People who have lost a leg below the knee often keep a long stump, which leaves little height for a foot. They need a low-profile prosthetic foot that goes into an ordinary shoe, looks like a foot, softens each heel strike and gives back some push at toe-off. The users are moderately active: they walk outdoors, on slopes and in rain. The foot is passive, and the wearer does no upkeep beyond washing.

This order is for the left foot, size 26. A prosthetist clamps it to the leg's existing receiver and sets its angle there.

We are a small orthopaedic maker. We and our regular suppliers cover machining, sheet work, casting, forging, printing, composites, moulding of plastics and rubber, textiles, coating and standard hardware.

| Need | Target or limit |
|---|---|
| Yearly volume | 1,000 |
| User | up to 100 kg |
| Proof load, ISO 10328 level P5 | 2,240 N on the heel alone (ground at 15°) and on the forefoot alone (ground at 20°) |
| Repeated load | 1,330 N, 2 million steps |
| Height, inside of shoe to top of the leg connection | 75 mm at most |
| Mass without cosmetic cover | 400 g at most |
| Shoe | inside 275 mm long and 100 mm wide; heel 5 to 15 mm high |
| Heel softness | gives at least 5 mm at 1,000 N |
| Side slope with both edges of the forefoot on the ground | 8° |
| Leg connection | adult male pyramid: 16 mm across, 11 mm high, flanks undercut 15°, for four M8 set screws; spherical seat of 30 mm radius for a receiver rim of 31 to 36 mm, tilting 7° each way |
| Environment | sweat, rain, washing |

## Design

Positions are in mm from the point where the pyramid's axis meets the keel's top face. The toes lie toward minus x.

**What the step does to a low foot**

1. **Two load cases rule.** The heel alone and the forefoot alone must each bear 2,240 N. The forefoot case bends the foot hardest, so it sizes the spring. The heel case sizes the cushion.

2. **One nearly flat spring plate, the keel.** A plate that curls up at the heel into a C stores more energy. Even with a 25 mm inner radius and 8 mm thickness it takes 50 + 16 mm. With 11 mm of pyramid and 6 mm of sole that makes 83 mm, over the 75 mm limit. The flat keel rises rearward at 13.5° and puts the pyramid's top 59.4 mm above its floor.

3. **A foam wedge for the heel.** A second leaf under the keel, 95 mm long, 52 mm wide and 7 mm thick, would bend about 5.3 mm at 1,000 N, which is enough. But its root would need holes near x = -57, where the keel itself bends. A bonded wedge needs no holes and fills the 28 mm that is free at the heel.

**A spring that shortens its own lever**

4. **Glass plies, 8 mm thick.** The keel is continuous glass fibre, lengthwise in both faces, in a thermoset matrix, bakelite. The glass carries the load; plain bakelite would break. I count on about 36 GPa and 1,000 MPa in bending, both to be tested.
   - The forefoot load, taken at the ball (x = -122), acts on a lever of 76 mm about the adapter's nose at x = -36. That gives 2,240 × 0.076 = 170 N m.
   - The section is 54 × 8² / 6 = 576 mm³, so the stress is 295 MPa.

5. **Thin tips.** The keel tapers from 8 mm at x = -64 to 2.5 mm at the tips. If it stayed 8 mm thick and the ground stayed at the tips, the moment would be 277 N m and the stress 480 MPa. Thin tips bend away, so the contact rolls back toward the ball. Allowing for that roll, I estimate 330 MPa at the nose.

6. **A split forefoot.** An unsplit plate about 57 mm wide, with a taper that twists like an even 5.5 mm and a shear stiffness near 5 GPa, needs some 25 N m to twist 8° over the 86 mm from nose to ball. At 1,000 N the load would have to sit 25 mm off centre, almost on one edge. A 2 mm slot from the tips to x = -56 makes two toes that bend separately. Its round root lies in the full 8 mm.

**Holding the keel without weakening it**

7. **All holes behind the pyramid's axis.** An 8.4 mm hole at the nose would raise the 295 MPa to about 350 MPa, before the hole's own stress peak. So one M8 screw sits at x = 28 and two M6 at x = 14.5. Two 4 mm dowels set the toes' direction and take the leg's twist.
   - As the keel wraps the nose, the push may move back to x = -12. The moment there is 215 N m on a 26.5 mm lever to the M6 screws, so they pull about 8 kN.
   - Tightened to 20 and 10 N m, the three screws clamp with about 29 kN.

8. **A nose that the keel can wrap.** At 170 N m the keel bends to a radius of about 490 mm. The last 24 mm of the adapter's base therefore curves up at R500. A 1 mm nitrile pad lies between them, so no metal rubs on the laminate there. About 10 kN over 24 × 52 mm is 8 MPa.

9. **A stainless backing plate.** It is 3 mm thick and spreads the screw heads' push over the laminate.

**Meeting the leg**

10. **Aluminium adapter, titanium pyramid.** In one piece of aluminium, the set screws would break the anodising and let sweat at bare metal. In one piece of titanium, the foot would gain about 60 g and reach 390 to 420 g, which leaves no safe margin under 400 g. So the adapter is 7075-T6 and only the pyramid is titanium, grade 2.

11. **The pyramid enters from below.** A square flange under the bore takes the set screws' pull and stops twist. Retaining compound fills the 0.06 mm of play and keeps sweat out.

12. **Upright in the shoe.** The adapter's deck is at 16° to its base, so the pyramid leans back 2.5° on a flat floor. Heel and ball touch the floor 135 mm apart, so a 6 mm shoe heel brings it upright.

**Looking like a foot**

13. **One rubber shell.** It is a cast polyurethane elastomer of 70 Shore A, with 2 to 2.5 mm walls and 6 mm pads under ball and heel. A glued-on sole would add a joint that flexes at every step. Toe stops and a heel ledge hold the foot, and a bought sock fills the 1 mm of room round it.

**Making 1,000 a year**

- Keel: plies laid up to the taper and cured in a heated press; a router then cuts slot and holes.
- Adapter: milled from a block in four set-ups, two square to the base and two square to the deck, then anodised all over.
- Pyramid: turned, milled and tumbled. Its 16 mm crown has rounded corners, so it passes the 21 mm bore.
- Backing plate: laser-cut, countersunk and tumbled, so no edge marks the laminate.
- Nose pad: die-cut from strip.
- Wedge: foamed in a shut mould that parts just above the sole's rounded edge.
- Shell: cast round a last in three parts, which leaves through the ankle's opening.
- Bought: ISO 7380 screws M8×20 and M6×18, ISO 2338 dowels 4×16, and the sock.

There are no cables or hoses.

**Assembly and service**

1. Bond the pyramid into the adapter from below.
2. Press in the dowels.
3. Lay the nose pad in its step, with adhesive toward the keel.
4. Add keel and backing plate over the dowels.
5. Drive the three screws with threadlocker.
6. Glue on the wedge. It covers the screws, so the clamp is not a service joint.
7. At the fitting, pull on the sock, slide the toes into the shell and press the heel under its ledge. Shell and sock can be replaced.

**Check against the brief**

| Target | Verdict |
|---|---|
| 1,000 a year | not shown: it takes about 4 per working day, and the press, milling and casting times must be worked out against that |
| 100 kg user | missed with the pyramid in grade 2, by the load rows below |
| Proof, forefoot | missed by the pyramid: the local stress at its relief goes well past the yield of grade 2, near 275 MPa; its neck at about 230 MPa and the keel at about 330 of 1,000 MPa are to be tested |
| Proof, heel | to be tested |
| 1,330 N, 2 million steps | missed by the pyramid: its relief sees up to an estimated 510 MPa, too much for grade 2 |
| Height 75 mm | met: 6 + 59.4 = 65.4 mm, plus about 1 mm of sock |
| Mass 400 g | met: 330 g, estimated; adding up the pieces by volume gives 360 g at most |
| Shoe 275 × 100 mm | met: shell about 266 × 97 mm |
| Shoe heel 5 to 15 mm | met: the pyramid leans 0.4° back to 3.8° forward, within the receiver's 7° |
| Heel gives 5 mm | to be tested; estimate 6.5 mm |
| Some push at toe-off | to be tested: the energy that the keel gives back is not worked out |
| Side slope 8° | to be tested: 6° of toe bend lifts the ball 5.2 mm. Over 30 mm between toe centres that is 9.9°, but over 60 mm between the outer edges only 5.0°. For both outer edges to touch, each toe must itself twist by the full 8° to lie along the slope, which is still to be worked out; if it can't, the toes need a thinner taper ahead of the slot's root |
| Leg connection | met: the dome's 24 to 42 mm band carries rims of 31 to 36 mm through 7° |
| Sweat, rain, washing | to be tested |

**Weak spots I leave open**

- The pyramid needs a stronger titanium, such as Ti-6Al-4V, in the same shape before anyone walks on it.
- One toe alone under the proof load sees about 460 MPa nominal at the slot's root with the load at the ball, an estimated 500 MPa with it further forward, and more locally. At twice that load it has no reserve. Either the keel gets more section at the slot's root, or the buyer must say what one toe alone has to bear; that answer isn't in yet.
- The shell's opening must stretch by an estimated 40% to release the last, which keeps the walls thin.

design.py (build123d, millimetres) builds the pieces and their assembly, and ends with product, the parts list, where each made piece names the folder of its shop programs. Its other words: bodies: what moves as one, the first standing still; joins: how the copies of a body hold; joints: a tree, each at 0 in the pose drawn; order: each copy with the way it comes from, and how far; show: about six seconds of the product at work; beside: lies by the product; flexes: a piece that bends as the hinge; limbs: a latch, tab or flap that bends as part of its piece; carries: the load of its use; yearly: how many are made in a year; spec: the ratings, loads, sizes and flows of such a product.

FILE: design.py
"""Low-profile prosthetic foot, size 26: a split glass-fibre keel with adapter and heel wedge, its left shell and its sock."""

import functools
import math
from bisect import bisect

from build123d import *


# The toes point to -x. Keel, adapter and wedge share one origin, where the pyramid's axis meets the keel's top face.
KEEL_SLOPE = 13.5  # of the keel's rear, standing on the floor
ADAPTER_ANGLE = 16  # between the adapter's base and its deck: the pyramid stands upright on a shoe heel of 6 mm

# Keel
KEEL_T = 8  # from the heel to the rocker, which begins ahead of the slot's root
KEEL_REAR, KEEL_TIP = 52, -168
KEEL_W, BALL_W, BALL_X = 54, 60, -122
ROCKER_X, ROCKER_R, ROCKER_TURN = -64, 150, 20  # the curve under the ball
KEEL_TAPER = [(-90, 6), (-112, 4), (-135, 3), (KEEL_TIP, 2.5)]  # x, thickness: supple tips keep the ground's lever short
TOE_CORNER, TIP_R, KEEL_EDGE_R = (-165, 12), 4, 1
SLOT_W, SLOT_ROOT = 2, -56
BEND_X, TOE_ROOT = -60, -72  # the middle of the keel's bending, and where each toe bends on its own

# The keel is clamped wholly behind the pyramid, some 35 from where it bends over the nose, and bears on the nose pad between the two
SCREW_X, SCREW_D, SCREW_PITCH, SCREW_HOLE = 28, 8, 1.25, 8.4  # the keel screw ends in the top of the adapter
SIDE_X, SIDE_Y, SIDE_D, SIDE_PITCH, SIDE_HOLE = 14.5, 12.5, 6, 1, 6.4  # two side screws end under the dome
KEEL_SCREW_L, SIDE_SCREW_L = 20, 18
SIDE_THREAD_L, SIDE_DRILL_L = 10, 11.5  # a side screw enters 7, and stays clear of the tap's lead of 2.5
DOWEL_X, DOWEL_Y, DOWEL_D, DOWEL_L = 24.5, 15, 4, 16  # two dowels set the toes' direction and carry the leg's twist
DOWEL_DEPTH, DOWEL_DRILL_L, DOWEL_CORE, DOWEL_HOLE = 5, 6, 3.8, 4.1
LEAD_IN, DRILL_POINT = 0.4, 140

# Adapter; heights named _Z lie along the pyramid's axis
NOSE_X, ADAPTER_REAR, ADAPTER_W, NOSE_CORNER_R = -36, 49.5, 52, 1
DECK_Z, DROP_Z = 14.5, 15.5
DROP_X, DROP_R, DROP_COVE = 25, 10, 1  # the drop-shaped pad round the keel screw
BOSS_D, DOME_R, DOME_FLAT_D = 42, 30, 24  # seat of the adult four-screw receiver: a rim of 31 to 36 across tilts 7 degrees each way
CHEEK_T, CHEEK_H, SHOULDER_X = 2.5, 10, -13
FLOOR_T, RECESS_CORNER_R, RECESS_FILLET = 5.5, 3.5, 3
CLAMP_X = 4  # the base bears on the keel only behind this; ahead of it, it stands on the nose pad
NOSE_L, NOSE_R = 24, 500  # the nose curves up as the keel does under the proof load, so that the keel wraps it
BORE_D, FLANGE_Z = 21, 7  # the pyramid's bore, H7, and the floor of the pocket under it

# Nose pad: it is bonded to the keel, spreads the nose's push and takes its slip in shear
PAD_T, PAD_INSET, PAD_CORNER_R = 1, 0.5, 1  # it is as wide as the adapter, and stands back from the step and the nose's tip

# Pyramid: the adult male pyramid of modular legs, 16 across, with four flanks undercut 15 degrees for the receiver's M8 set screws
PYRAMID_W, PYRAMID_H, CROWN_H, FLANK_ANGLE = 16, 11, 1.2, 15
PYRAMID_CORNER_R, PYRAMID_ROOT_R, CROWN_R = 3, 1.5, 1
# The collar is a cone on the shank, within the dome's sphere: it leads the shank in, and sheds water onto the dome
COLLAR_D, COLLAR_T, WAIST_H = 18.5, 1, 5
# It slides in from below up to a square flange, which takes the set screws' pull and keys it against twist.
# The bore is anodised and free of hoop stress, and retaining compound fills the play from the flange up to the dome's flat
SHANK_PLAY, RELIEF_D, RELIEF_R = 0.06, 19.6, 1  # the relief is round, and runs out into the flange within the bore's lead-in
FLANGE_W, FLANGE_T, FLANGE_CORNER_R, FLANGE_PLAY = 23, 3, 8, 0.06
HOLLOW_D, HOLLOW_L = 12, 11  # it ends 6 under the neck, which is solid

# Backing plate
PLATE_FRONT, PLATE_REAR, PLATE_W, PLATE_T, PLATE_RS = 6, 38, 42, 3, (6, 12)
PLATE_PLAY = 0.2  # its holes are this much wider than the keel's

# Heel wedge: its plan under the keel and WEDGE_H lower, as front, rear, width and rear corner radius
WEDGE_FRONT, WEDGE_H, WEDGE_CORNER_R = -57, 36, 3
WEDGE_TOP, WEDGE_FOOT = (WEDGE_FRONT, 49, 52, 24), (WEDGE_FRONT - 2, 53, 53, 21)
HEEL_X, HEEL_R, ARCH_H, SOLE_EDGE_R = 40, 16, 3, 2  # its sole, over the floor
POCKET_PLAY, POCKET_DRAFT, HEAD_PLAY = 0.2, 2, 0.5
WEDGE_DENSITY = 0.55  # g/cm3

# Shell, standing on the floor
SHELL_AT = (3, 88, 0)
ANKLE_AT, ANKLE_TURN = (8, 4.5), -14
RIM_Z, RIM_TILT, RIM_L, RIM_W, LIP_H, LIP_R = 90, 3, 105, 74, 2.5, 0.6
OPENING_INNER = [(-24, 22), (-8, 29), (9, 30), (27, 22), (43, 10)]
OPENING_OUTER = [(40, -16), (26, -22), (11, -23), (-8, -17), (-27, -8)]
COLLAR_DEPTH, COLLAR_TILT, COLLAR_STEP = 8, -2, 1  # the thick band under the rim, which steps into the opening below the lip
SHELL_WALLS = [(15, 2), (50, 2.5)]  # x and wall: supple ahead, and stouter round the heel lock
WELT = [(2, 0), (6, 0.6), (12, 0)]  # z, and how much thicker it is round the sole's edge, where the shoe rubs
SOLE_T, SHELL_DENSITY = 6, 1.15  # the pads under ball and heel, and g/cm3
WORN_AT, WORN_TURN, SOCK_PLAY = (1, 2.5, SOLE_T), -2, 1  # where the foot stands inside it, and the room for the sock all round
# Shell and sole are one moulding, thin and ribbed so that it peels off its last. Its inside and its sole are laid out about WORN_AT
PADS = [(-78, 0), (-66, -SOLE_T), (-2, -SOLE_T), (10, 0), (55, 0), (75, -SOLE_T)]  # between and behind the pads the sole is only the wall
CUP_REAR, CUP_R = 57, 21  # the room round the wedge
TOE_STOP_Y, TOE_STOP_W, TOE_STOP_L = 8, 10, 30  # a stop ahead of each of the keel's tips keeps the heel under its lock
RIB_T, SIDE_RIBS = 2.5, [(-125, 9), (-105, 7), (18, 15), (36, 15)]  # x and height of the ribs that hold keel and wedge sideways
# The heel lock from the side: two ribs stand behind the wedge and over its flare, carry the ledge over the adapter, and lead the foot in
LOCK_RIB_Y, LEDGE_X, LEDGE_Z, LEDGE_W, LEDGE_T = 6, 43, 41, 30, 3.5
HEEL_LOCK = [(72, -SOLE_T), (CUP_REAR, -SOLE_T), (CUP_REAR, 15), (53.5, 30), (53.5, 39.5), (52, LEDGE_Z), (LEDGE_X, LEDGE_Z),
             (LEDGE_X, LEDGE_Z + RIB_T), (72, 93)]
# Round-bottomed grooves core out the pads, so that they bend with the keel and grip a wet floor: first x and count of each set
GROOVES, GROOVE_W, GROOVE_PITCH, GROOVE_WEB = [(-165, 20), (12, 10)], 2, 4.5, 3
TREAD = [(-167, -8), (-140, -31), (-115, -43), (-75, -41), (10, -27), (42, -26), (54, -20),
         (54, 19), (42, 25), (10, 25), (-75, 30), (-140, 29), (-167, 26)]  # the outline at which the grooves end
# x; outer edge, crest and inner edge in y; sole, widest line and top in z
FOOT_ROWS = [(-166, -17, 9, 33, 5, 12, 20), (-152, -28, 9, 37, 3, 12, 25), (-138, -38, 10, 40, 2, 12, 30.5),
             (-122, -46, 12, 43, 1, 12, 36), (-102, -51, 14, 45, 0.2, 12, 43.5), (-80, -49, 15, 44, 0.5, 13, 53),
             (-55, -44, 14, 41, 1, 16, 62.5), (-28, -39, 9, 38, 1.2, 19, 66), (5, -36, 3, 36, 0.7, 20, 62), (40, -32, 1, 35, 0.2, 20, 54)]
FOOT_ENDS = (15, 32)
SOLE_FULLNESS = [(-40, 3.5), (20, 5)]  # x, and how square the sole's edge is there
# z; front, middle and rear; outer side, middle and inner side, about ANKLE_AT
ANKLE_ROWS = [(40, -72, 4, 54, -25, 0, 28), (54, -68, 4, 55.5, -28, 0, 31), (66, -63, 3, 55, -32, 0, 34),
              (78, -57, 2, 53, -35, 0, 36), (86, -52, 1, 51.5, -36, 0, 36), (94, -48, 0, 51, -36, 0, 36)]
ANKLE_ENDS = (26, 500)
# Each toe from its tip to its root: x, y, z, half width, half height
TOES = [[(-181, 27, 17, 12.5, 9.5), (-171, 27.5, 17.5, 13, 11), (-158, 28.5, 17, 13, 12), (-140, 29, 17, 13, 13.5), (-118, 28, 17, 13, 16)],
        [(-185, 5.5, 10.5, 7.5, 7), (-174, 8.5, 13.5, 8, 9), (-160, 10.5, 15.5, 8.5, 11), (-135, 10, 17, 9, 14)],
        [(-179, -6, 9, 7.5, 7), (-168, -4.5, 11.5, 7.5, 9), (-155, -3.5, 13.5, 8, 11), (-130, -4, 15, 8, 15)],
        [(-167, -17.5, 9, 7.5, 7), (-158, -18.5, 11, 8, 9), (-146, -18, 12.5, 8, 11.5), (-122, -17, 14, 8, 14)],
        [(-151, -29, 8, 7, 6), (-143, -31, 9.5, 8, 8.5), (-130, -34, 10.5, 9, 9.5), (-112, -37, 11, 10, 10)]]
TOE_BLEND, WEB_BLEND, ANKLE_BLEND = 1.5, 2.5, 16
# Each nail: its middle, length, width, slope down to the tip, and turn
NAILS = [((-180.5, 25, 26), 18, 17, 14, 3), ((-185, 3.5, 17), 11, 9, 34, 12), ((-179, -7, 15.5), 10, 9, 32, 12),
         ((-168, -19, 15), 10, 9, 30, 8), ((-152.5, -31, 13.5), 7, 7, 36, 0)]
NAIL_SINK = (-0.2, 0, -0.9)

# Sock, lying flat
SOCK_AT, SOCK_TURN = (-230, 205, 0), -3
SOCK_W, SOCK_TOE_L, SOCK_T, KNIT_T = 100, 42, 4, 0.8
SOCK_L, CUFF_W, HEM_L = 300, 88, 25
SEAM_X, SEAM_D = 34, 3


def sin(degrees):
    return math.sin(math.radians(degrees))


def cos(degrees):
    return math.cos(math.radians(degrees))


def tan(degrees):
    return math.tan(math.radians(degrees))


SEAT_Z = ROCKER_R - ROCKER_X * sin(KEEL_SLOPE) - (ROCKER_R - KEEL_T) * cos(KEEL_SLOPE)
SEAT = Location((0, 0, SEAT_Z), (0, -KEEL_SLOPE, 0))  # the keel's frame over the floor
UPRIGHT = Rot(0, ADAPTER_ANGLE, 0)  # the pyramid's frame in the keel's
UPSIDE_DOWN = Rot(180, 0, 0)
DOME_CENTRE_Z = DROP_Z - math.sqrt(DOME_R**2 - (BOSS_D / 2) ** 2)
DOME_TOP_Z = DOME_CENTRE_Z + math.sqrt(DOME_R**2 - (DOME_FLAT_D / 2) ** 2)
CHEEK_FOOT = (UPRIGHT.inverse() * Pos(NOSE_X, 0, CHEEK_H)).position  # the cheeks' front corner in the pyramid's frame
CHEEK_SLOPE = math.degrees(math.atan2(DECK_Z - CHEEK_FOOT.Z, SHOULDER_X - CHEEK_FOOT.X))
NOSE_TURN = math.degrees(math.asin(NOSE_L / NOSE_R))
PAD_L = CLAMP_X - NOSE_X - 2 * PAD_INSET
CHEEK_Y = ADAPTER_W / 2 - CHEEK_T
RECESS_CORNER = Vector(-math.sqrt((BOSS_D / 2 + RECESS_CORNER_R) ** 2 - (CHEEK_Y - RECESS_CORNER_R) ** 2), CHEEK_Y - RECESS_CORNER_R)
SHANK_D, SHANK_L = BORE_D - SHANK_PLAY, DOME_TOP_Z - FLANGE_Z
# A flank and the collar's facet below it stand square to each other; this is their corner, before its radius
FLANK_WAY, FLANK_OUT = Vector(sin(FLANK_ANGLE), cos(FLANK_ANGLE)), Vector(cos(FLANK_ANGLE), -sin(FLANK_ANGLE))
NECK = FLANK_OUT * FLANK_OUT.dot(Vector(PYRAMID_W / 2, PYRAMID_H - CROWN_H)) + FLANK_WAY * FLANK_WAY.dot(Vector(BORE_D / 2, 0))
SCREW_AT, SIDES_AT, DOWELS_AT = [(SCREW_X, 0)], [(SIDE_X, y) for y in (-SIDE_Y, SIDE_Y)], [(DOWEL_X, y) for y in (-DOWEL_Y, DOWEL_Y)]
KEEL_HOLES = [(SCREW_HOLE, SCREW_AT), (SIDE_HOLE, SIDES_AT), (DOWEL_HOLE, DOWELS_AT)]
BUTTON_HEADS = {8: (14, 4.4, 5), 6: (10.5, 3.3, 4)}  # ISO 7380: diameter, height and key
RIM = Plane(Location((0, 0, RIM_Z), (0, RIM_TILT, 0)))
UNDER_COLLAR = Plane(Location((0, 0, RIM_Z - COLLAR_DEPTH), (0, COLLAR_TILT, 0)))
WORN = Location(WORN_AT, WORN_TURN)
WORN_SIDE = Plane(WORN * Plane.XZ.location)
ON_BASE = (Align.CENTER, Align.CENTER, Align.MIN)


def keel_point(x, depth=0):
    """The point of the side view that lies depth above the keel's underside at x."""
    turn = math.degrees(math.asin(min(max(ROCKER_X - x, 0) / ROCKER_R, sin(ROCKER_TURN))))
    straight = max(ROCKER_X - x - ROCKER_R * sin(turn), 0)
    return Vector(x, ROCKER_R * (1 - cos(turn)) + (straight * sin(turn) + depth) / cos(turn) - KEEL_T)


KEEL_TIPS = (SEAT * Pos(KEEL_TIP, 0, keel_point(KEEL_TIP, KEEL_TAPER[-1][1]).Y)).position  # their top edge, over the floor
BALL_CONTACT = (SEAT * Pos(ROCKER_X, 0, ROCKER_R - KEEL_T)).position.X  # where the rocker touches the floor


def keel_side(extra):
    """The laminate from the side, extra longer at both ends: even to past the slot's root, then thinning to the tips."""
    onward = Vector(-cos(ROCKER_TURN), sin(ROCKER_TURN))
    with BuildSketch() as side:
        with BuildLine():
            Polyline((ROCKER_X, 0), (KEEL_REAR + extra, 0), (KEEL_REAR + extra, -KEEL_T), (ROCKER_X, -KEEL_T))
            rocker = JernArc((ROCKER_X, -KEEL_T), (-1, 0), ROCKER_R, -ROCKER_TURN)
            top = Spline((ROCKER_X, 0), *[keel_point(x, t) for x, t in KEEL_TAPER], tangents=[(-1, 0), onward])
            Polyline(rocker @ 1, keel_point(KEEL_TIP) + onward * extra, top @ 1 + onward * extra, top @ 1)
        make_face()
    return Plane.XZ * side.sketch


def keel_plan():
    with BuildSketch() as plan:
        with BuildLine():
            heel = RadiusArc((KEEL_REAR, 0), (KEEL_REAR - KEEL_W / 2, KEEL_W / 2), -KEEL_W / 2)
            waist = Line(heel @ 1, (NOSE_X, KEEL_W / 2))
            flank = Line(waist @ 1, (BALL_X, BALL_W / 2))
            toe = TangentArc(flank @ 1, TOE_CORNER, tangent=flank % 1)
            tip = TangentArc(toe @ 1, (KEEL_TIP, SLOT_W / 2 + TIP_R), tangent=toe % 1)
            Line(tip @ 1, (KEEL_TIP, 0))
            mirror(about=Plane.XZ)
        make_face()
    return plan.sketch


def slot_plan():
    """The split between the toes, with its round root and its mouth."""
    with BuildSketch() as plan:
        with BuildLine():
            ahead = Polyline((KEEL_TIP - TIP_R, 0), (KEEL_TIP - TIP_R, SLOT_W / 2 + TIP_R), (KEEL_TIP, SLOT_W / 2 + TIP_R))
            mouth = RadiusArc(ahead @ 1, (KEEL_TIP + TIP_R, SLOT_W / 2), -TIP_R)
            slot = Line(mouth @ 1, (SLOT_ROOT - SLOT_W / 2, SLOT_W / 2))
            RadiusArc(slot @ 1, (SLOT_ROOT, 0), SLOT_W / 2)
            mirror(about=Plane.XZ)
        make_face()
    return plan.sketch


def keel_pressing():
    """The laminate as it leaves the press: tapered by its plies, and with rounded edges that spare sock and shell."""
    with BuildPart() as pressing:
        extrude(keel_side(TIP_R), amount=BALL_W, both=True)
        extrude(keel_plan(), amount=BALL_W, both=True, mode=Mode.INTERSECT)
        rim = [face for face in pressing.faces() if abs(face.normal_at().Z) < 0.1]
        fillet([edge for edge in pressing.edges() if sum(edge in face.edges() for face in rim) == 1], KEEL_EDGE_R)
    return pressing.part


def make_keel():
    with BuildPart() as keel:
        add(keel_pressing())
        extrude(slot_plan(), amount=BALL_W, both=True, mode=Mode.SUBTRACT)
        for d, places in KEEL_HOLES:
            with Locations(places):
                CounterSinkHole(d / 2, d / 2 + LEAD_IN, counter_sink_angle=90)
    return keel.part


def adapter_plan():
    centre = ADAPTER_REAR - ADAPTER_W / 2
    with BuildSketch() as plan:
        with BuildLine():
            FilletPolyline((centre, ADAPTER_W / 2), (NOSE_X, ADAPTER_W / 2), (NOSE_X, -ADAPTER_W / 2), (centre, -ADAPTER_W / 2), radius=NOSE_CORNER_R)
            ThreePointArc((centre, ADAPTER_W / 2), (ADAPTER_REAR, 0), (centre, -ADAPTER_W / 2))
        make_face()
    return plan.sketch


def drop_plan():
    """The low pad that runs from the dome's boss back round the keel screw."""
    lean = math.degrees(math.acos((BOSS_D / 2 - DROP_R) / DROP_X))
    wide, narrow = Vector(cos(lean), sin(lean)) * BOSS_D / 2, Vector(cos(lean), sin(lean)) * DROP_R + (DROP_X, 0)
    with BuildSketch() as plan:
        with BuildLine():
            front = ThreePointArc(wide, (-BOSS_D / 2, 0), (wide.X, -wide.Y))
            rear = ThreePointArc(narrow, (DROP_X + DROP_R, 0), (narrow.X, -narrow.Y))
            Line(front @ 0, rear @ 0)
            Line(front @ 1, rear @ 1)
        make_face()
    return plan.sketch


def recess_plan():
    """The room between the cheeks, ahead of the boss and open to the front."""
    with BuildSketch() as plan:
        with BuildLine():
            cheek = Polyline((2 * NOSE_X, 0), (2 * NOSE_X, CHEEK_Y), (RECESS_CORNER.X, CHEEK_Y))
            corner = TangentArc(cheek @ 1, RECESS_CORNER.normalized() * BOSS_D / 2, tangent=(1, 0))
            RadiusArc(corner @ 1, (-BOSS_D / 2, 0), -BOSS_D / 2)
            mirror(about=Plane.XZ)
        make_face()
    return plan.sketch


def flange_plan(play=0):
    """The pyramid's flange and its pocket."""
    with BuildSketch() as plan:
        RectangleRounded(FLANGE_W - play, FLANGE_W - play, FLANGE_CORNER_R - play / 2)
    return plan.sketch


def pocket_mouth(more=0):
    """Where that pocket opens in the adapter's base."""
    with BuildSketch() as plan:
        RectangleRounded(FLANGE_W / cos(ADAPTER_ANGLE) + 2 * more, FLANGE_W + 2 * more, FLANGE_CORNER_R + more)
    return plan.sketch


def blind_hole(d, length, core, drill_l):
    """A tapped or reamed hole from z = 0 upward, with its lead-in and the drill's point."""
    with BuildPart() as hole:
        with BuildSketch(Plane.XZ):
            Polygon((0, 0), (d / 2 + LEAD_IN, 0), (d / 2, LEAD_IN), (d / 2, length), (core / 2, length), (core / 2, drill_l),
                    (0, drill_l + core / 2 / tan(DRILL_POINT / 2)), align=None)
        revolve(axis=Axis.Z)
    return hole.part


def make_adapter():
    deck = Plane(UPRIGHT).offset(DECK_Z)
    with BuildPart() as recess:
        extrude(UPRIGHT * recess_plan(), amount=ADAPTER_W, both=True)
        split(bisect_by=Plane.XY.offset(FLOOR_T))
        fillet(recess.faces().sort_by(Axis.Z)[0].edges(), RECESS_FILLET)
    with BuildPart() as drop:
        extrude(drop_plan(), amount=DROP_Z - DECK_Z)
        with BuildSketch(Plane.XZ.shift_origin((-BOSS_D / 2, 0, 0))):
            Rectangle(DROP_COVE, DROP_COVE, align=(Align.MAX, Align.MIN))
            with Locations((-DROP_COVE, DROP_COVE)):
                Circle(DROP_COVE, mode=Mode.SUBTRACT)
        sweep(path=drop_plan().wire())
    with BuildPart() as adapter:
        extrude(adapter_plan(), amount=2 * DECK_Z)
        split(bisect_by=deck, keep=Keep.BOTTOM)
        add(drop.part.moved(deck.location))
        add(recess.part, mode=Mode.SUBTRACT)
        # The cheeks' slopes
        with BuildSketch(Plane(UPRIGHT * Plane.XZ.location)):
            Polygon((SHOULDER_X, DECK_Z), (SHOULDER_X, DOME_TOP_Z), (2 * NOSE_X, DOME_TOP_Z),
                    (2 * NOSE_X, DECK_Z - (SHOULDER_X - 2 * NOSE_X) * tan(CHEEK_SLOPE)), align=None)
        extrude(amount=ADAPTER_W, both=True, mode=Mode.SUBTRACT)
        # Boss and dome
        with BuildSketch(Plane(UPRIGHT * Plane.XZ.location)):
            with BuildLine():
                boss = Polyline((DOME_FLAT_D / 2, DOME_TOP_Z), (0, DOME_TOP_Z), (0, DECK_Z / 2), (BOSS_D / 2, DECK_Z / 2), (BOSS_D / 2, DROP_Z))
                RadiusArc(boss @ 0, boss @ 1, DOME_R)
            make_face()
        revolve(axis=Axis(UPRIGHT))
        # The step for the nose pad, and the nose's curve
        with BuildSketch(Plane.XZ):
            with BuildLine():
                step = Polyline((CLAMP_X, -PAD_T), (CLAMP_X, PAD_T), (NOSE_X + NOSE_L, PAD_T))
                nose = JernArc(step @ 1, (-1, 0), NOSE_R, -2 * NOSE_TURN)
                Polyline(nose @ 1, ((nose @ 1).X, -PAD_T), step @ 0)
            make_face()
        extrude(amount=ADAPTER_W, both=True, mode=Mode.SUBTRACT)
        # The pyramid's bore, and the pocket for its flange
        extrude(UPRIGHT * Pos(0, 0, FLANGE_Z) * flange_plan(), amount=-2 * FLANGE_Z, mode=Mode.SUBTRACT)
        loft([pocket_mouth(PAD_T + LEAD_IN), Pos(0, 0, PAD_T + 3 * LEAD_IN) * pocket_mouth(-2 * LEAD_IN)], ruled=True, mode=Mode.SUBTRACT)
        with Locations(UPRIGHT * Pos(0, 0, FLANGE_Z) * UPSIDE_DOWN):
            CounterSinkHole(BORE_D / 2, BORE_D / 2 + LEAD_IN, counter_sink_angle=90)
        # The keel screw's thread runs right through; side screws and dowels end blind
        with Locations(Pos(SCREW_X, 0) * UPSIDE_DOWN):
            CounterSinkHole(SCREW_D / 2, SCREW_D / 2 + LEAD_IN, counter_sink_angle=90)
        with Locations(SIDES_AT):
            add(blind_hole(SIDE_D, SIDE_THREAD_L, SIDE_D - SIDE_PITCH, SIDE_DRILL_L), mode=Mode.SUBTRACT)
        with Locations(DOWELS_AT):
            add(blind_hole(DOWEL_D, DOWEL_DEPTH + LEAD_IN, DOWEL_CORE, DOWEL_DRILL_L), mode=Mode.SUBTRACT)
    return adapter.part


def make_nose_pad():
    with BuildPart() as pad:
        with BuildSketch():
            with Locations(((NOSE_X + CLAMP_X) / 2, 0)):
                RectangleRounded(PAD_L, ADAPTER_W, PAD_CORNER_R)
        extrude(amount=PAD_T)
    return pad.part


def crown_plan():
    with BuildSketch() as plan:
        RectangleRounded(PYRAMID_W, PYRAMID_W, PYRAMID_CORNER_R)
    return plan.sketch


def make_pyramid():
    with BuildPart() as flank:
        with BuildSketch(Plane.XZ) as notch:
            Polygon(NECK, NECK + FLANK_OUT * PYRAMID_W, NECK + FLANK_WAY * PYRAMID_W, align=None)
            fillet(notch.vertices().sort_by(Axis.X)[0], PYRAMID_ROOT_R)
        extrude(amount=BORE_D, both=True)
    with BuildPart() as pyramid:
        # Shank, and the relief over the flange
        with BuildSketch(Plane.XZ):
            Polygon((0, COLLAR_T), (SHANK_D / 2, COLLAR_T), (SHANK_D / 2, RELIEF_R - SHANK_L),
                    (RELIEF_D / 2 + RELIEF_R, -SHANK_L), (0, -SHANK_L), align=None)
            with Locations((RELIEF_D / 2 + RELIEF_R, RELIEF_R - SHANK_L)):
                Circle(RELIEF_R, mode=Mode.SUBTRACT)
        revolve(axis=Axis.Z)
        extrude(crown_plan(), amount=PYRAMID_H)
        fillet(pyramid.edges().group_by(Axis.Z)[-1], CROWN_R)
        # The collar's cone, and the four flanks over it
        with BuildSketch(Plane.XZ):
            Polygon((SHANK_D / 2, 0), (SHANK_D / 2, WAIST_H), (COLLAR_D / 2, COLLAR_T), align=None)
        revolve(axis=Axis.Z, mode=Mode.SUBTRACT)
        with PolarLocations(0, 4):
            add(flank.part, mode=Mode.SUBTRACT)
        extrude(Pos(0, 0, -SHANK_L) * flange_plan(FLANGE_PLAY), amount=-FLANGE_T)
        chamfer(pyramid.faces().filter_by(Plane.XY).sort_by(Axis.Z)[1].outer_wire().edges(), LEAD_IN)
        with BuildSketch(Plane.XZ.shift_origin((0, 0, -SHANK_L - FLANGE_T))):
            Polygon((0, 0), (HOLLOW_D / 2, 0), (HOLLOW_D / 2, HOLLOW_L), (0, HOLLOW_L + HOLLOW_D / 2 / tan(DRILL_POINT / 2)), align=None)
        revolve(axis=Axis.Z, mode=Mode.SUBTRACT)
    return pyramid.part


def plate_plan(play=0):
    with BuildSketch() as plan:
        with Locations(((PLATE_FRONT + PLATE_REAR) / 2, 0)):
            Rectangle(PLATE_REAR - PLATE_FRONT + 2 * play, PLATE_W + 2 * play)
        fillet(plan.vertices().group_by(Axis.X)[0], PLATE_RS[0] + play)
        fillet(plan.vertices().group_by(Axis.X)[-1], PLATE_RS[1] + play)
    return plan.sketch


def make_backing_plate():
    """Its holes are led in from where screws and dowels enter."""
    with BuildPart() as plate:
        extrude(plate_plan(), amount=PLATE_T)
        for d, places in KEEL_HOLES:
            with Locations(Pos(0, 0, PLATE_T) if d == DOWEL_HOLE else UPSIDE_DOWN), Locations(places):
                CounterSinkHole((d + PLATE_PLAY) / 2, (d + PLATE_PLAY) / 2 + LEAD_IN, counter_sink_angle=90)
    return plate.part


def above_sole():
    """All that lies above the wedge's sole: an arch from its thin end down to the heel, and the rounded heel."""
    with BuildPart() as above:
        with BuildSketch(Plane(SEAT.inverse() * Plane.XZ.location)):
            with BuildLine():
                arch = ThreePointArc((2 * WEDGE_FRONT, 0), (WEDGE_FRONT + 17, ARCH_H), (HEEL_X, 0))
                heel = JernArc(arch @ 1, (1, 0), HEEL_R, 60)
                Polyline(heel @ 1, heel @ 1 + (heel % 1) * 2 * WEDGE_H, (2 * WEDGE_FRONT, 2 * WEDGE_H), arch @ 0)
            make_face()
        extrude(amount=KEEL_W, both=True)
    return above.part


def make_heel_wedge():
    with BuildPart() as wedge:
        for z, (front, rear, width, radius) in ((-KEEL_T, WEDGE_TOP), (-KEEL_T - WEDGE_H, WEDGE_FOOT)):
            with BuildSketch(Plane.XY.offset(z)) as plan:
                with Locations(((front + rear) / 2, 0)):
                    Rectangle(rear - front, width)
                fillet(plan.vertices().group_by(Axis.X)[-1], radius)
                fillet(plan.vertices().group_by(Axis.X)[0], WEDGE_CORNER_R)
        loft()
        add(above_sole(), mode=Mode.INTERSECT)
        sole = Shell([face for face in wedge.faces() if face.normal_at().Z < -sin(KEEL_SLOPE) / 2])
        fillet([edge for edge in sole.edges() if sum(edge in face.edges() for face in sole.faces()) == 1], SOLE_EDGE_R)
        # The backing plate's pocket locates the wedge; the screws' heads lie in blind pockets, over a whole sole
        extrude(Pos(0, 0, -KEEL_T) * UPSIDE_DOWN * plate_plan(POCKET_PLAY), amount=PLATE_T, taper=POCKET_DRAFT, mode=Mode.SUBTRACT)
        for d, places in ((SCREW_D, SCREW_AT), (SIDE_D, SIDES_AT)):
            head_d, head_h, _ = BUTTON_HEADS[d]
            with Locations([(x, y, -KEEL_T - PLATE_T) for x, y in places]):
                Hole(head_d / 2 + HEAD_PLAY, head_h + HEAD_PLAY)
    return wedge.part


# The shell's skin is one loft over seven rounded bodies that flow into each other: the foot, the ankle and five toes.
def row_at(rows, s):
    """The row at s, on smooth curves through the given rows."""
    s = min(max(s, rows[0][0]), rows[-1][0])
    k = min(bisect(rows, s, key=lambda row: row[0]), len(rows) - 1)
    before, a, b, after = rows[max(k - 2, 0)], rows[k - 1], rows[k], rows[min(k + 1, len(rows) - 1)]
    step = b[0] - a[0]
    t = (s - a[0]) / step
    lead = t * (1 - t) ** 2 * step / (b[0] - before[0]) * (k > 1)
    trail = t * t * (t - 1) * step / (after[0] - a[0]) * (k < len(rows) - 1)
    return [s] + [q + (r - q) * t * t * (3 - 2 * t) + lead * (r - p) + trail * (n - q) for p, q, r, n in zip(before, a, b, after)][1:]


def off_body(rows, ends, full, s, a, b):
    """About how far a point lies outside a body of rows with domed ends. full: 2 is an ellipse, 3 fuller; below and above."""
    at, a0, a_mid, a1, b0, b_mid, b1 = row_at(rows, s)
    u = (s - at) / ends[s > at]
    v = (a - a_mid) / abs((a0, a1)[a > a_mid] - a_mid)
    w = abs(b - b_mid) / abs((b0, b1)[b > b_mid] - b_mid)
    n = full[b > b_mid]
    return ((math.hypot(u, v) ** n + w**n) ** (1 / n) - 1) * min(a1 - a0, b1 - b0) / 2


def blend(a, b, width):
    """Two bodies joined with a fillet of about this width."""
    return min(a, b) - max(width - abs(a - b), 0) ** 2 / (4 * width)


def off_foot(x, y, z):
    dx, dy = x - ANKLE_AT[0], y - ANKLE_AT[1]
    along, across = dx * cos(ANKLE_TURN) + dy * sin(ANKLE_TURN), dy * cos(ANKLE_TURN) - dx * sin(ANKLE_TURN)
    foot = off_body(FOOT_ROWS, FOOT_ENDS, (row_at(SOLE_FULLNESS, x)[1], 2.1), x, y, z)
    return blend(foot, off_body(ANKLE_ROWS, ANKLE_ENDS, (2, 2), z, along, across), ANKLE_BLEND)


def off_wall(x, y, z):
    """The same for the inside of the wall, which runs parallel to the skin."""
    here, wall = off_foot(x, y, z), row_at(SHELL_WALLS, x)[1] + row_at(WELT, z)[1]
    return here + wall * math.hypot(off_foot(x + 1, y, z) - here, off_foot(x, y + 1, z) - here, off_foot(x, y, z + 1) - here)


TOE_ROWS = [[(x, y - w, y, y + w, z - h, z, z + h) for x, y, z, w, h in toe] for toe in TOES]


def off_toes(x, y, z):
    toes = [off_body(rows, (toe[0][3], 25), (2.2, 2.3), x, y, z) for rows, toe in zip(TOE_ROWS, TOES)]
    return blend(off_foot(x, y, z), functools.reduce(lambda a, b: blend(a, b, TOE_BLEND), toes), WEB_BLEND)


def on_surface(off, start, way):
    """Where the line from a point inside a body leaves it."""
    start, way, inside, outside = tuple(start), tuple(way), 0, 0
    point = lambda run: [p + run * w for p, w in zip(start, way)]
    while off(*point(outside)) < 0:
        inside, outside = outside, outside + 3
    for _ in range(12):
        middle = (inside + outside) / 2
        inside, outside = (middle, outside) if off(*point(middle)) < 0 else (inside, middle)
    return Vector(point(inside))


def rib(off, angle, top, lower, upper):
    """Points up the skin at this angle round the ankle: from under the heel, over the widest line, to the plane top."""
    up, out = Vector(0, 0, 1), Vector(-cos(angle), sin(angle))
    widest = row_at([(0, 12), (20, 12), (70, 20), (180, 20)], abs(angle))[1]
    centre = Vector(*ANKLE_AT, widest)
    edge = on_surface(off, centre, out)
    end = on_surface(off, top.intersect(Axis(centre, up)), out - up * (out.dot(top.z_dir) / top.z_dir.Z))
    points = [on_surface(off, (*ANKLE_AT, RIM_Z / 4), -up) + out * 6]
    for share in (k / lower for k in range(1, lower + 1)):
        spot = edge - out * 6 + (centre + out * 12 - edge) * (1 - share**1.5) ** 2.4
        points.append(on_surface(off, spot, out * sin(90 * share**3) - up * cos(90 * share**3)))
    steep = (end - edge).normalized().Z
    way = out * steep - up * (end - edge).normalized().dot(out)
    for k in range(1, upper):
        spot = edge + (end - edge) * ((1 - steep**4) * (k / upper) ** 2.2 + steep**4 * k / upper)
        inward = min((spot - centre).dot(out) / steep, (spot.Z - widest) / max(way.Z, 1e-6))
        points.append(on_surface(off, spot - way * inward, way))
    return points + [end]


def over_toes(point):
    """A point of the foot, moved square to its surface out onto the toes."""
    normal = Vector([off_foot(*(point + step)) - off_foot(*(point - step)) for step in ((6, 0, 0), (0, 6, 0), (0, 0, 6))])
    return on_surface(off_toes, point, normal.normalized()) if point.X < TOE_ROOT else point


def skin(off, top, count, crowding, lower, upper, move=Vector):
    """A solid lofted through rings round the foot. Its ribs crowd toward the toes."""
    angles = [2 * math.degrees(math.atan(tan(180 * i / count - 90) / crowding)) for i in range(count)]
    ribs = [[move(point) for point in rib(off, angle, top, lower, upper)] for angle in angles]
    seams = [0, count // 7, count - count // 7, count]
    rings = zip(*ribs, ribs[0])
    return Solid.make_loft([Wire([Edge.make_spline(list(ring[a : b + 1]), parameters=list(range(b - a + 1))) for a, b in zip(seams, seams[1:])]) for ring in rings])


@functools.cache
def shell_outside():
    """The shell as a solid foot, with its lip and sunk nails."""
    foot = skin(off_foot, RIM.offset(-LIP_H), 168, 7.5, 16, 30, over_toes)
    with BuildPart() as nails:
        for middle, length, width, slope, turn in NAILS:
            with BuildSketch(Plane(Pos(middle) * Rot(0, 0, turn) * Rot(0, -slope, 0))):
                RectangleRounded(length, width, 0.42 * width)
            extrude(amount=width / 2, both=True)
        add(foot.moved(Pos(NAIL_SINK)), mode=Mode.SUBTRACT)
    with BuildPart() as outside:
        with BuildSketch(RIM):
            with Locations(ANKLE_AT):
                Ellipse(RIM_L / 2, RIM_W / 2, rotation=ANKLE_TURN)
        extrude(amount=-LIP_H)
        fillet(outside.edges().sort_by(Axis.Z)[-1], LIP_R)
        add(foot)
        add(nails.part, mode=Mode.SUBTRACT)
    return outside.part


def opening_plan(inset):
    with BuildSketch(RIM.offset(-LIP_H)) as plan:
        with BuildLine():
            inner, outer = [Spline([Vector(point) - (Vector(point) - ANKLE_AT).normalized() * inset for point in side])
                            for side in (OPENING_INNER, OPENING_OUTER)]
            Line(inner @ 1, outer @ 0)
            Line(outer @ 1, inner @ 0)
        make_face()
    return plan.sketch


def shell_opening():
    """The opening from above, through lip and band."""
    with BuildPart() as opening:
        extrude(opening_plan(0), amount=2 * LIP_H, dir=(0, 0, 1))
        extrude(opening_plan(COLLAR_STEP), amount=2 * COLLAR_DEPTH, dir=(0, 0, -1))
        split(bisect_by=UNDER_COLLAR)
    return opening.part


def seat_plan():
    """The socked foot from above, about WORN_AT: the keel's outline, and the room round the wedge."""
    with BuildSketch() as plan:
        add(keel_plan().moved(Pos(KEEL_TIPS.X - KEEL_TIP, 0)))
        with Locations((CUP_REAR - SOCK_PLAY - KEEL_W / 2, 0)):
            RectangleRounded(KEEL_W, KEEL_W, CUP_R - SOCK_PLAY)
        offset(amount=-TIP_R)
        offset(amount=TIP_R + SOCK_PLAY)
    return WORN * plan.sketch


def pads_side():
    """All that lies under the socked foot at ball and heel, about WORN_AT: the insole rises with the keel's toes."""
    with BuildSketch() as side:
        with BuildLine():
            toes = JernArc((BALL_CONTACT, 0), (-1, 0), ROCKER_R, KEEL_SLOPE - ROCKER_TURN)
            front = toes @ 1 + (toes % 1) * 1.5 * BALL_W
            Polyline(toes @ 1, front, (front.X, -2 * SOLE_T), (PADS[-1][0], -2 * SOLE_T), *PADS[::-1], toes @ 0)
        make_face()
    return side.sketch


def shell_ribs():
    """The side ribs, the toe stops and the heel lock, reaching out into the wall."""
    with BuildPart() as lock:
        with BuildSketch(WORN_SIDE):
            Polygon(*HEEL_LOCK, align=None)
        extrude(amount=LEDGE_W / 2, both=True)
        with BuildSketch(Plane(WORN * Plane.YZ.location)):
            with Locations((-LOCK_RIB_Y, 0), (LOCK_RIB_Y, 0)):
                Rectangle(RIB_T, 2 * RIM_Z)
            with Locations((0, LEDGE_Z + LEDGE_T / 2)):
                Rectangle(LEDGE_W, LEDGE_T)
        extrude(amount=RIM_L, mode=Mode.INTERSECT)
    with BuildPart() as ribs:
        with BuildSketch(WORN_SIDE):
            for x, height in SIDE_RIBS:
                with Locations((x, height / 2)):
                    Rectangle(RIB_T, height)
        extrude(amount=BALL_W, both=True)
        with BuildSketch(Plane(WORN)):
            with Locations([(KEEL_TIPS.X, y) for y in (-TOE_STOP_Y, TOE_STOP_Y)]):
                Rectangle(TOE_STOP_L, TOE_STOP_W)
        extrude(amount=RIM_Z)
        extrude(seat_plan(), amount=RIM_Z, both=True, mode=Mode.SUBTRACT)
        add(lock.part)
    return ribs.part


@functools.cache
def shell_last():
    """The room inside the shell. Toe stops and ribs hold keel and wedge on all sides, and the heel lock holds them down."""
    with BuildPart() as last:
        add(skin(off_wall, UNDER_COLLAR, 70, 2.5, 12, 28))
        extrude(WORN_SIDE * pads_side(), amount=BALL_W, both=True, mode=Mode.SUBTRACT)
        add(shell_ribs(), mode=Mode.SUBTRACT)
    return last.part


def insole_z(x):
    """The insole's height at x, about WORN_AT."""
    run = max(BALL_CONTACT - x, 0)
    turn = math.degrees(math.asin(min(run / ROCKER_R, sin(ROCKER_TURN - KEEL_SLOPE))))
    return ROCKER_R * (1 - cos(turn)) + (run - ROCKER_R * sin(turn)) * tan(turn)


def sole_grooves():
    with BuildPart() as grooves:
        with BuildSketch(WORN_SIDE):
            places = [first + k * GROOVE_PITCH for first, count in GROOVES for k in range(count)]
            with Locations([(x, insole_z(x) - GROOVE_WEB - SOLE_T) for x in places]):
                SlotOverall(2 * SOLE_T, GROOVE_W, rotation=90)
        extrude(amount=BALL_W, both=True)
        with BuildSketch(Plane(WORN)):
            Polygon(*TREAD, align=None)
        extrude(amount=RIM_Z, both=True, mode=Mode.INTERSECT)
    return grooves.part


def make_shell():
    with BuildPart() as shell:
        add(shell_outside())
        add(sole_grooves(), mode=Mode.SUBTRACT)
        add(shell_last(), mode=Mode.SUBTRACT)
        add(shell_opening(), mode=Mode.SUBTRACT)
    return shell.part


def sock_plan(inset, past):
    with BuildSketch() as plan:
        with BuildLine():
            toe = EllipticalCenterArc((SOCK_TOE_L, 0), SOCK_TOE_L - inset, SOCK_W / 2 - inset, start_angle=90, arc_size=180)
            Polyline(toe @ 0, (SOCK_L + past, CUFF_W / 2 - inset), (SOCK_L + past, inset - CUFF_W / 2), toe @ 1)
        make_face()
    return plan.sketch


def make_sock():
    """A knitted tube with a closed toe and a doubled cuff, lying flat."""
    with BuildPart() as sock:
        extrude(sock_plan(0, 0), amount=SOCK_T)
        fillet([e for e in sock.edges() if e.center().X < SOCK_L - 1 and e.length > SOCK_T], SOCK_T / 2 - 0.2)
        with Locations((SOCK_L - HEM_L / 2, 0, SOCK_T)):
            Box(HEM_L, CUFF_W - SOCK_T, KNIT_T, align=ON_BASE)
        with BuildSketch(Plane.XY.offset(SOCK_T)):
            with Locations((SEAM_X, 0)):
                SlotOverall(SOCK_W - 2 * SOCK_T, SEAM_D, rotation=90)
        extrude(amount=KNIT_T, taper=40)
        extrude(Pos(0, 0, KNIT_T) * sock_plan(2 * KNIT_T, 1), amount=SOCK_T - 2 * KNIT_T, mode=Mode.SUBTRACT)
    return sock.part


def make_button_screw(d, length):
    """ISO 7380."""
    head_d, head_h, key = BUTTON_HEADS[d]
    with BuildPart() as screw:
        with BuildSketch(Plane.XZ):
            with BuildLine():
                shank = Polyline((0.59 * key, head_h), (0, head_h), (0, -length), (d / 2 - 0.6, -length), (d / 2, 0.6 - length), (d / 2, 0),
                                 (head_d / 2, 0), (head_d / 2, 0.15 * head_h))
                RadiusArc(shank @ 0, shank @ 1, head_d / 2)
            make_face()
        revolve(axis=Axis.Z)
        with BuildSketch(Plane.XY.offset(head_h)):
            RegularPolygon(key / 2, 6, major_radius=False)
        extrude(amount=-0.35 * d, mode=Mode.SUBTRACT)
    return screw.part


def make_dowel():
    """ISO 2338, m6."""
    with BuildPart() as dowel:
        Cylinder(DOWEL_D / 2, DOWEL_L, align=ON_BASE)
        chamfer(dowel.edges().filter_by(GeomType.CIRCLE), LEAD_IN)
    return dowel.part


if __name__ == "__main__":
    side_screw, dowel = make_button_screw(SIDE_D, SIDE_SCREW_L), make_dowel()
    assembly = Compound(children=[
        SEAT * make_keel(),  # Keel-1
        SEAT * make_nose_pad(),  # Nose pad-1
        SEAT * make_adapter(),  # Adapter-1
        SEAT * UPRIGHT * Pos(0, 0, DOME_TOP_Z) * make_pyramid(),  # Pyramid-1
        *[SEAT * Pos(x, y, DOWEL_DEPTH - DOWEL_L) * dowel for x, y in DOWELS_AT],  # Dowel
        SEAT * Pos(0, 0, -KEEL_T - PLATE_T) * make_backing_plate(),  # Backing plate-1
        SEAT * Pos(SCREW_X, 0, -KEEL_T - PLATE_T) * UPSIDE_DOWN * make_button_screw(SCREW_D, KEEL_SCREW_L),  # Keel screw-1
        *[SEAT * Pos(x, y, -KEEL_T - PLATE_T) * UPSIDE_DOWN * side_screw for x, y in SIDES_AT],  # Side screw
        SEAT * make_heel_wedge(),  # Heel wedge-1
        Pos(SHELL_AT) * make_shell(),  # Shell-1
        Location(SOCK_AT, SOCK_TURN) * make_sock(),  # Sock-1
    ])


def in_keel(x, y, depth):
    """The point depth above the keel's underside, as the foot stands."""
    return list((SEAT * Pos(x, y, keel_point(x, depth).Y)).position)


KEEL_UP, PYRAMID_UP = Plane(SEAT).z_dir, Plane(SEAT * UPRIGHT).z_dir
ANKLE = ["Adapter-1", "Nose pad-1", "Pyramid-1", "Dowel-1", "Dowel-2", "Backing plate-1", "Keel screw-1", "Side screw-1", "Side screw-2"]
PROOF_LOAD, TOE_OFF, HEEL_STRIKE = 2240, 20, 15  # ISO 10328, level P5: newtons, and the ground's angle to the foot in each case

# The foot is passive: no drive, bearing, cable or board. The wearer's weight goes from the receiver through dome and pyramid
# into the adapter, and on through the wedge at heel strike or through the keel at toe-off; both bend and spring back.
product = {
    "name": "Low-profile prosthetic foot",
    "yearly": 1000,
    "pieces": {
        # At the nose it sees 230 MPa (0.64 %) at each 1,330 N step, 330 under the proof load and 550 under twice that.
        # One toe alone bears the proof load with 500 MPa at the slot's root, so no moulding compound may take the laminate's place.
        "Keel": {"folder": "keel", "material": "bakelite", "finish": "#b2c2ae plastic"},
        "Adapter": {"folder": "adapter", "material": "aluminium 7075-T6", "finish": "#17161b anodised"},
        "Nose pad": {"folder": "nose_pad", "material": "rubber NBR", "finish": "black rubber"},  # 90 Shore A
        "Pyramid": {"folder": "pyramid", "material": "titanium grade 2", "finish": "titanium"},
        "Backing plate": {"folder": "backing_plate", "material": "stainless steel 304", "finish": "stainless steel"},
        "Heel wedge": {"folder": "heel_wedge", "material": "foam", "finish": "#26212b foam"},  # microcellular polyurethane of 3.5 MPa
        # The shell is cast polyurethane elastomer of 70 Shore A
        "Shell": {"folder": "shell", "material": "rubber", "finish": "#c99c78 plastic"},
        "Keel screw": {"bought": f"ISO7380 M{SCREW_D}x{KEEL_SCREW_L}", "finish": "zinc steel"},  # class 10.9, zinc flake, 20 N m
        "Side screw": {"bought": f"ISO7380 M{SIDE_D}x{SIDE_SCREW_L}", "finish": "zinc steel"},  # class 10.9, zinc flake, 10 N m
        "Dowel": {"bought": f"ISO2338 {DOWEL_D}x{DOWEL_L}", "finish": "stainless steel"},
        "Sock": {"bought": "knitted UHMWPE foot sock, size 25-27", "material": "fabric", "finish": "white fabric", "grams": 18},
    },
    "bodies": {"forefoot": ["Keel-1"], "heel": ["Heel wedge-1"]},
    "beside": ["Shell-1", "Sock-1"],  # worn over the foot, which snaps under the shell's heel lock
    "joins": [
        ["Pyramid-1", "Adapter-1", "glue"],  # high-strength retaining compound with activator, wiped flush round the collar
        ["Dowel-1", "Adapter-1", "press"], ["Dowel-2", "Adapter-1", "press"],
        ["Nose pad-1", "keel bend", "glue"], ["Heel wedge-1", "keel bend", "glue"], ["Heel wedge-1", "Backing plate-1", "glue"],
        # Medium threadlocker
        ["Keel screw-1", "Adapter-1", "glue"], ["Side screw-1", "Adapter-1", "glue"], ["Side screw-2", "Adapter-1", "glue"],
    ],
    # Keel, toes and wedge give all along their length, as far as under the proof load; each turns about one line
    "limbs": [
        # At toe-off the ball stays on the ground, and the keel's rear rises with all that is screwed and glued to it
        {"name": "keel bend", "of": "Keel-1", "box": [[BEND_X, -BALL_W, -2 * KEEL_T], [KEEL_REAR + 1, BALL_W, KEEL_T]], "with": ANKLE,
         "at": in_keel(BEND_X, 0, KEEL_T / 2), "axis": [0, -1, 0], "range": [0, 19]},
        *[{"name": name, "of": "Keel-1", "box": [[KEEL_TIP - 1, y, -2 * KEEL_T], [TOE_ROOT, y + BALL_W, BALL_W]],
           "at": in_keel(TOE_ROOT, math.copysign(BALL_W / 4, y), 2.5), "axis": [0, 1, 0], "range": [0, 6]}
          for name, y in (("inner toe", 0), ("outer toe", -BALL_W))],
    ],
    # At heel strike the wedge's sole comes up toward the keel, and the foam between them is squeezed
    "joints": [
        {"name": "heel squeeze", "type": "hinge", "on": "keel bend", "moves": "heel", "at": in_keel(WEDGE_FRONT, 0, 0), "axis": [0, -1, 0],
         "range": [0, 7.5], "flexes": "Heel wedge-1"},
    ],
    "order": [
        {"put": ["Adapter-1"]},
        {"put": ["Pyramid-1"], "from": -PYRAMID_UP, "travel": 45},
        {"put": ["Dowel-1", "Dowel-2"], "from": -KEEL_UP, "travel": 20},
        {"put": ["Nose pad-1"], "from": -KEEL_UP, "travel": 35},
        {"put": ["Keel-1"], "from": -KEEL_UP, "travel": 50},
        {"put": ["Backing plate-1"], "from": -KEEL_UP, "travel": 65},
        {"put": ["Keel screw-1", "Side screw-1", "Side screw-2"], "from": -KEEL_UP, "travel": 90},
        {"put": ["Heel wedge-1"], "from": -KEEL_UP, "travel": 115},
        {"put": ["Shell-1", "Sock-1"], "from": [0, 0, 1], "travel": 100},
    ],
    "show": [
        {"move": {"heel squeeze": 4}, "seconds": 0.6},
        {"move": {"heel squeeze": 0}, "seconds": 0.6},
        {"move": {"keel bend": 16}, "seconds": 1.4},
        {"move": {"keel bend": 0}, "seconds": 0.8},
        {"move": {"inner toe": 6}, "seconds": 0.8},
        {"move": {"inner toe": 0, "outer toe": 6}, "seconds": 0.8},
        {"move": {"outer toe": 0}, "seconds": 0.6},
    ],
    "carries": [{"on": ["Pyramid-1"], "newtons": PROOF_LOAD}],  # in mid stance, on heel and ball together
    "spec": {
        "grams": 330,
        # The proof load on the forefoot alone, and on the heel alone
        "loads": [
            {"on": "Keel-1", "newtons": PROOF_LOAD, "way": [sin(TOE_OFF), 0, cos(TOE_OFF)], "at": in_keel(BALL_X, BALL_W / 4, 0)},
            {"on": "Heel wedge-1", "newtons": PROOF_LOAD, "way": [-sin(HEEL_STRIKE), 0, cos(HEEL_STRIKE)], "at": [HEEL_X, 0, 0]},
        ],
    },
}
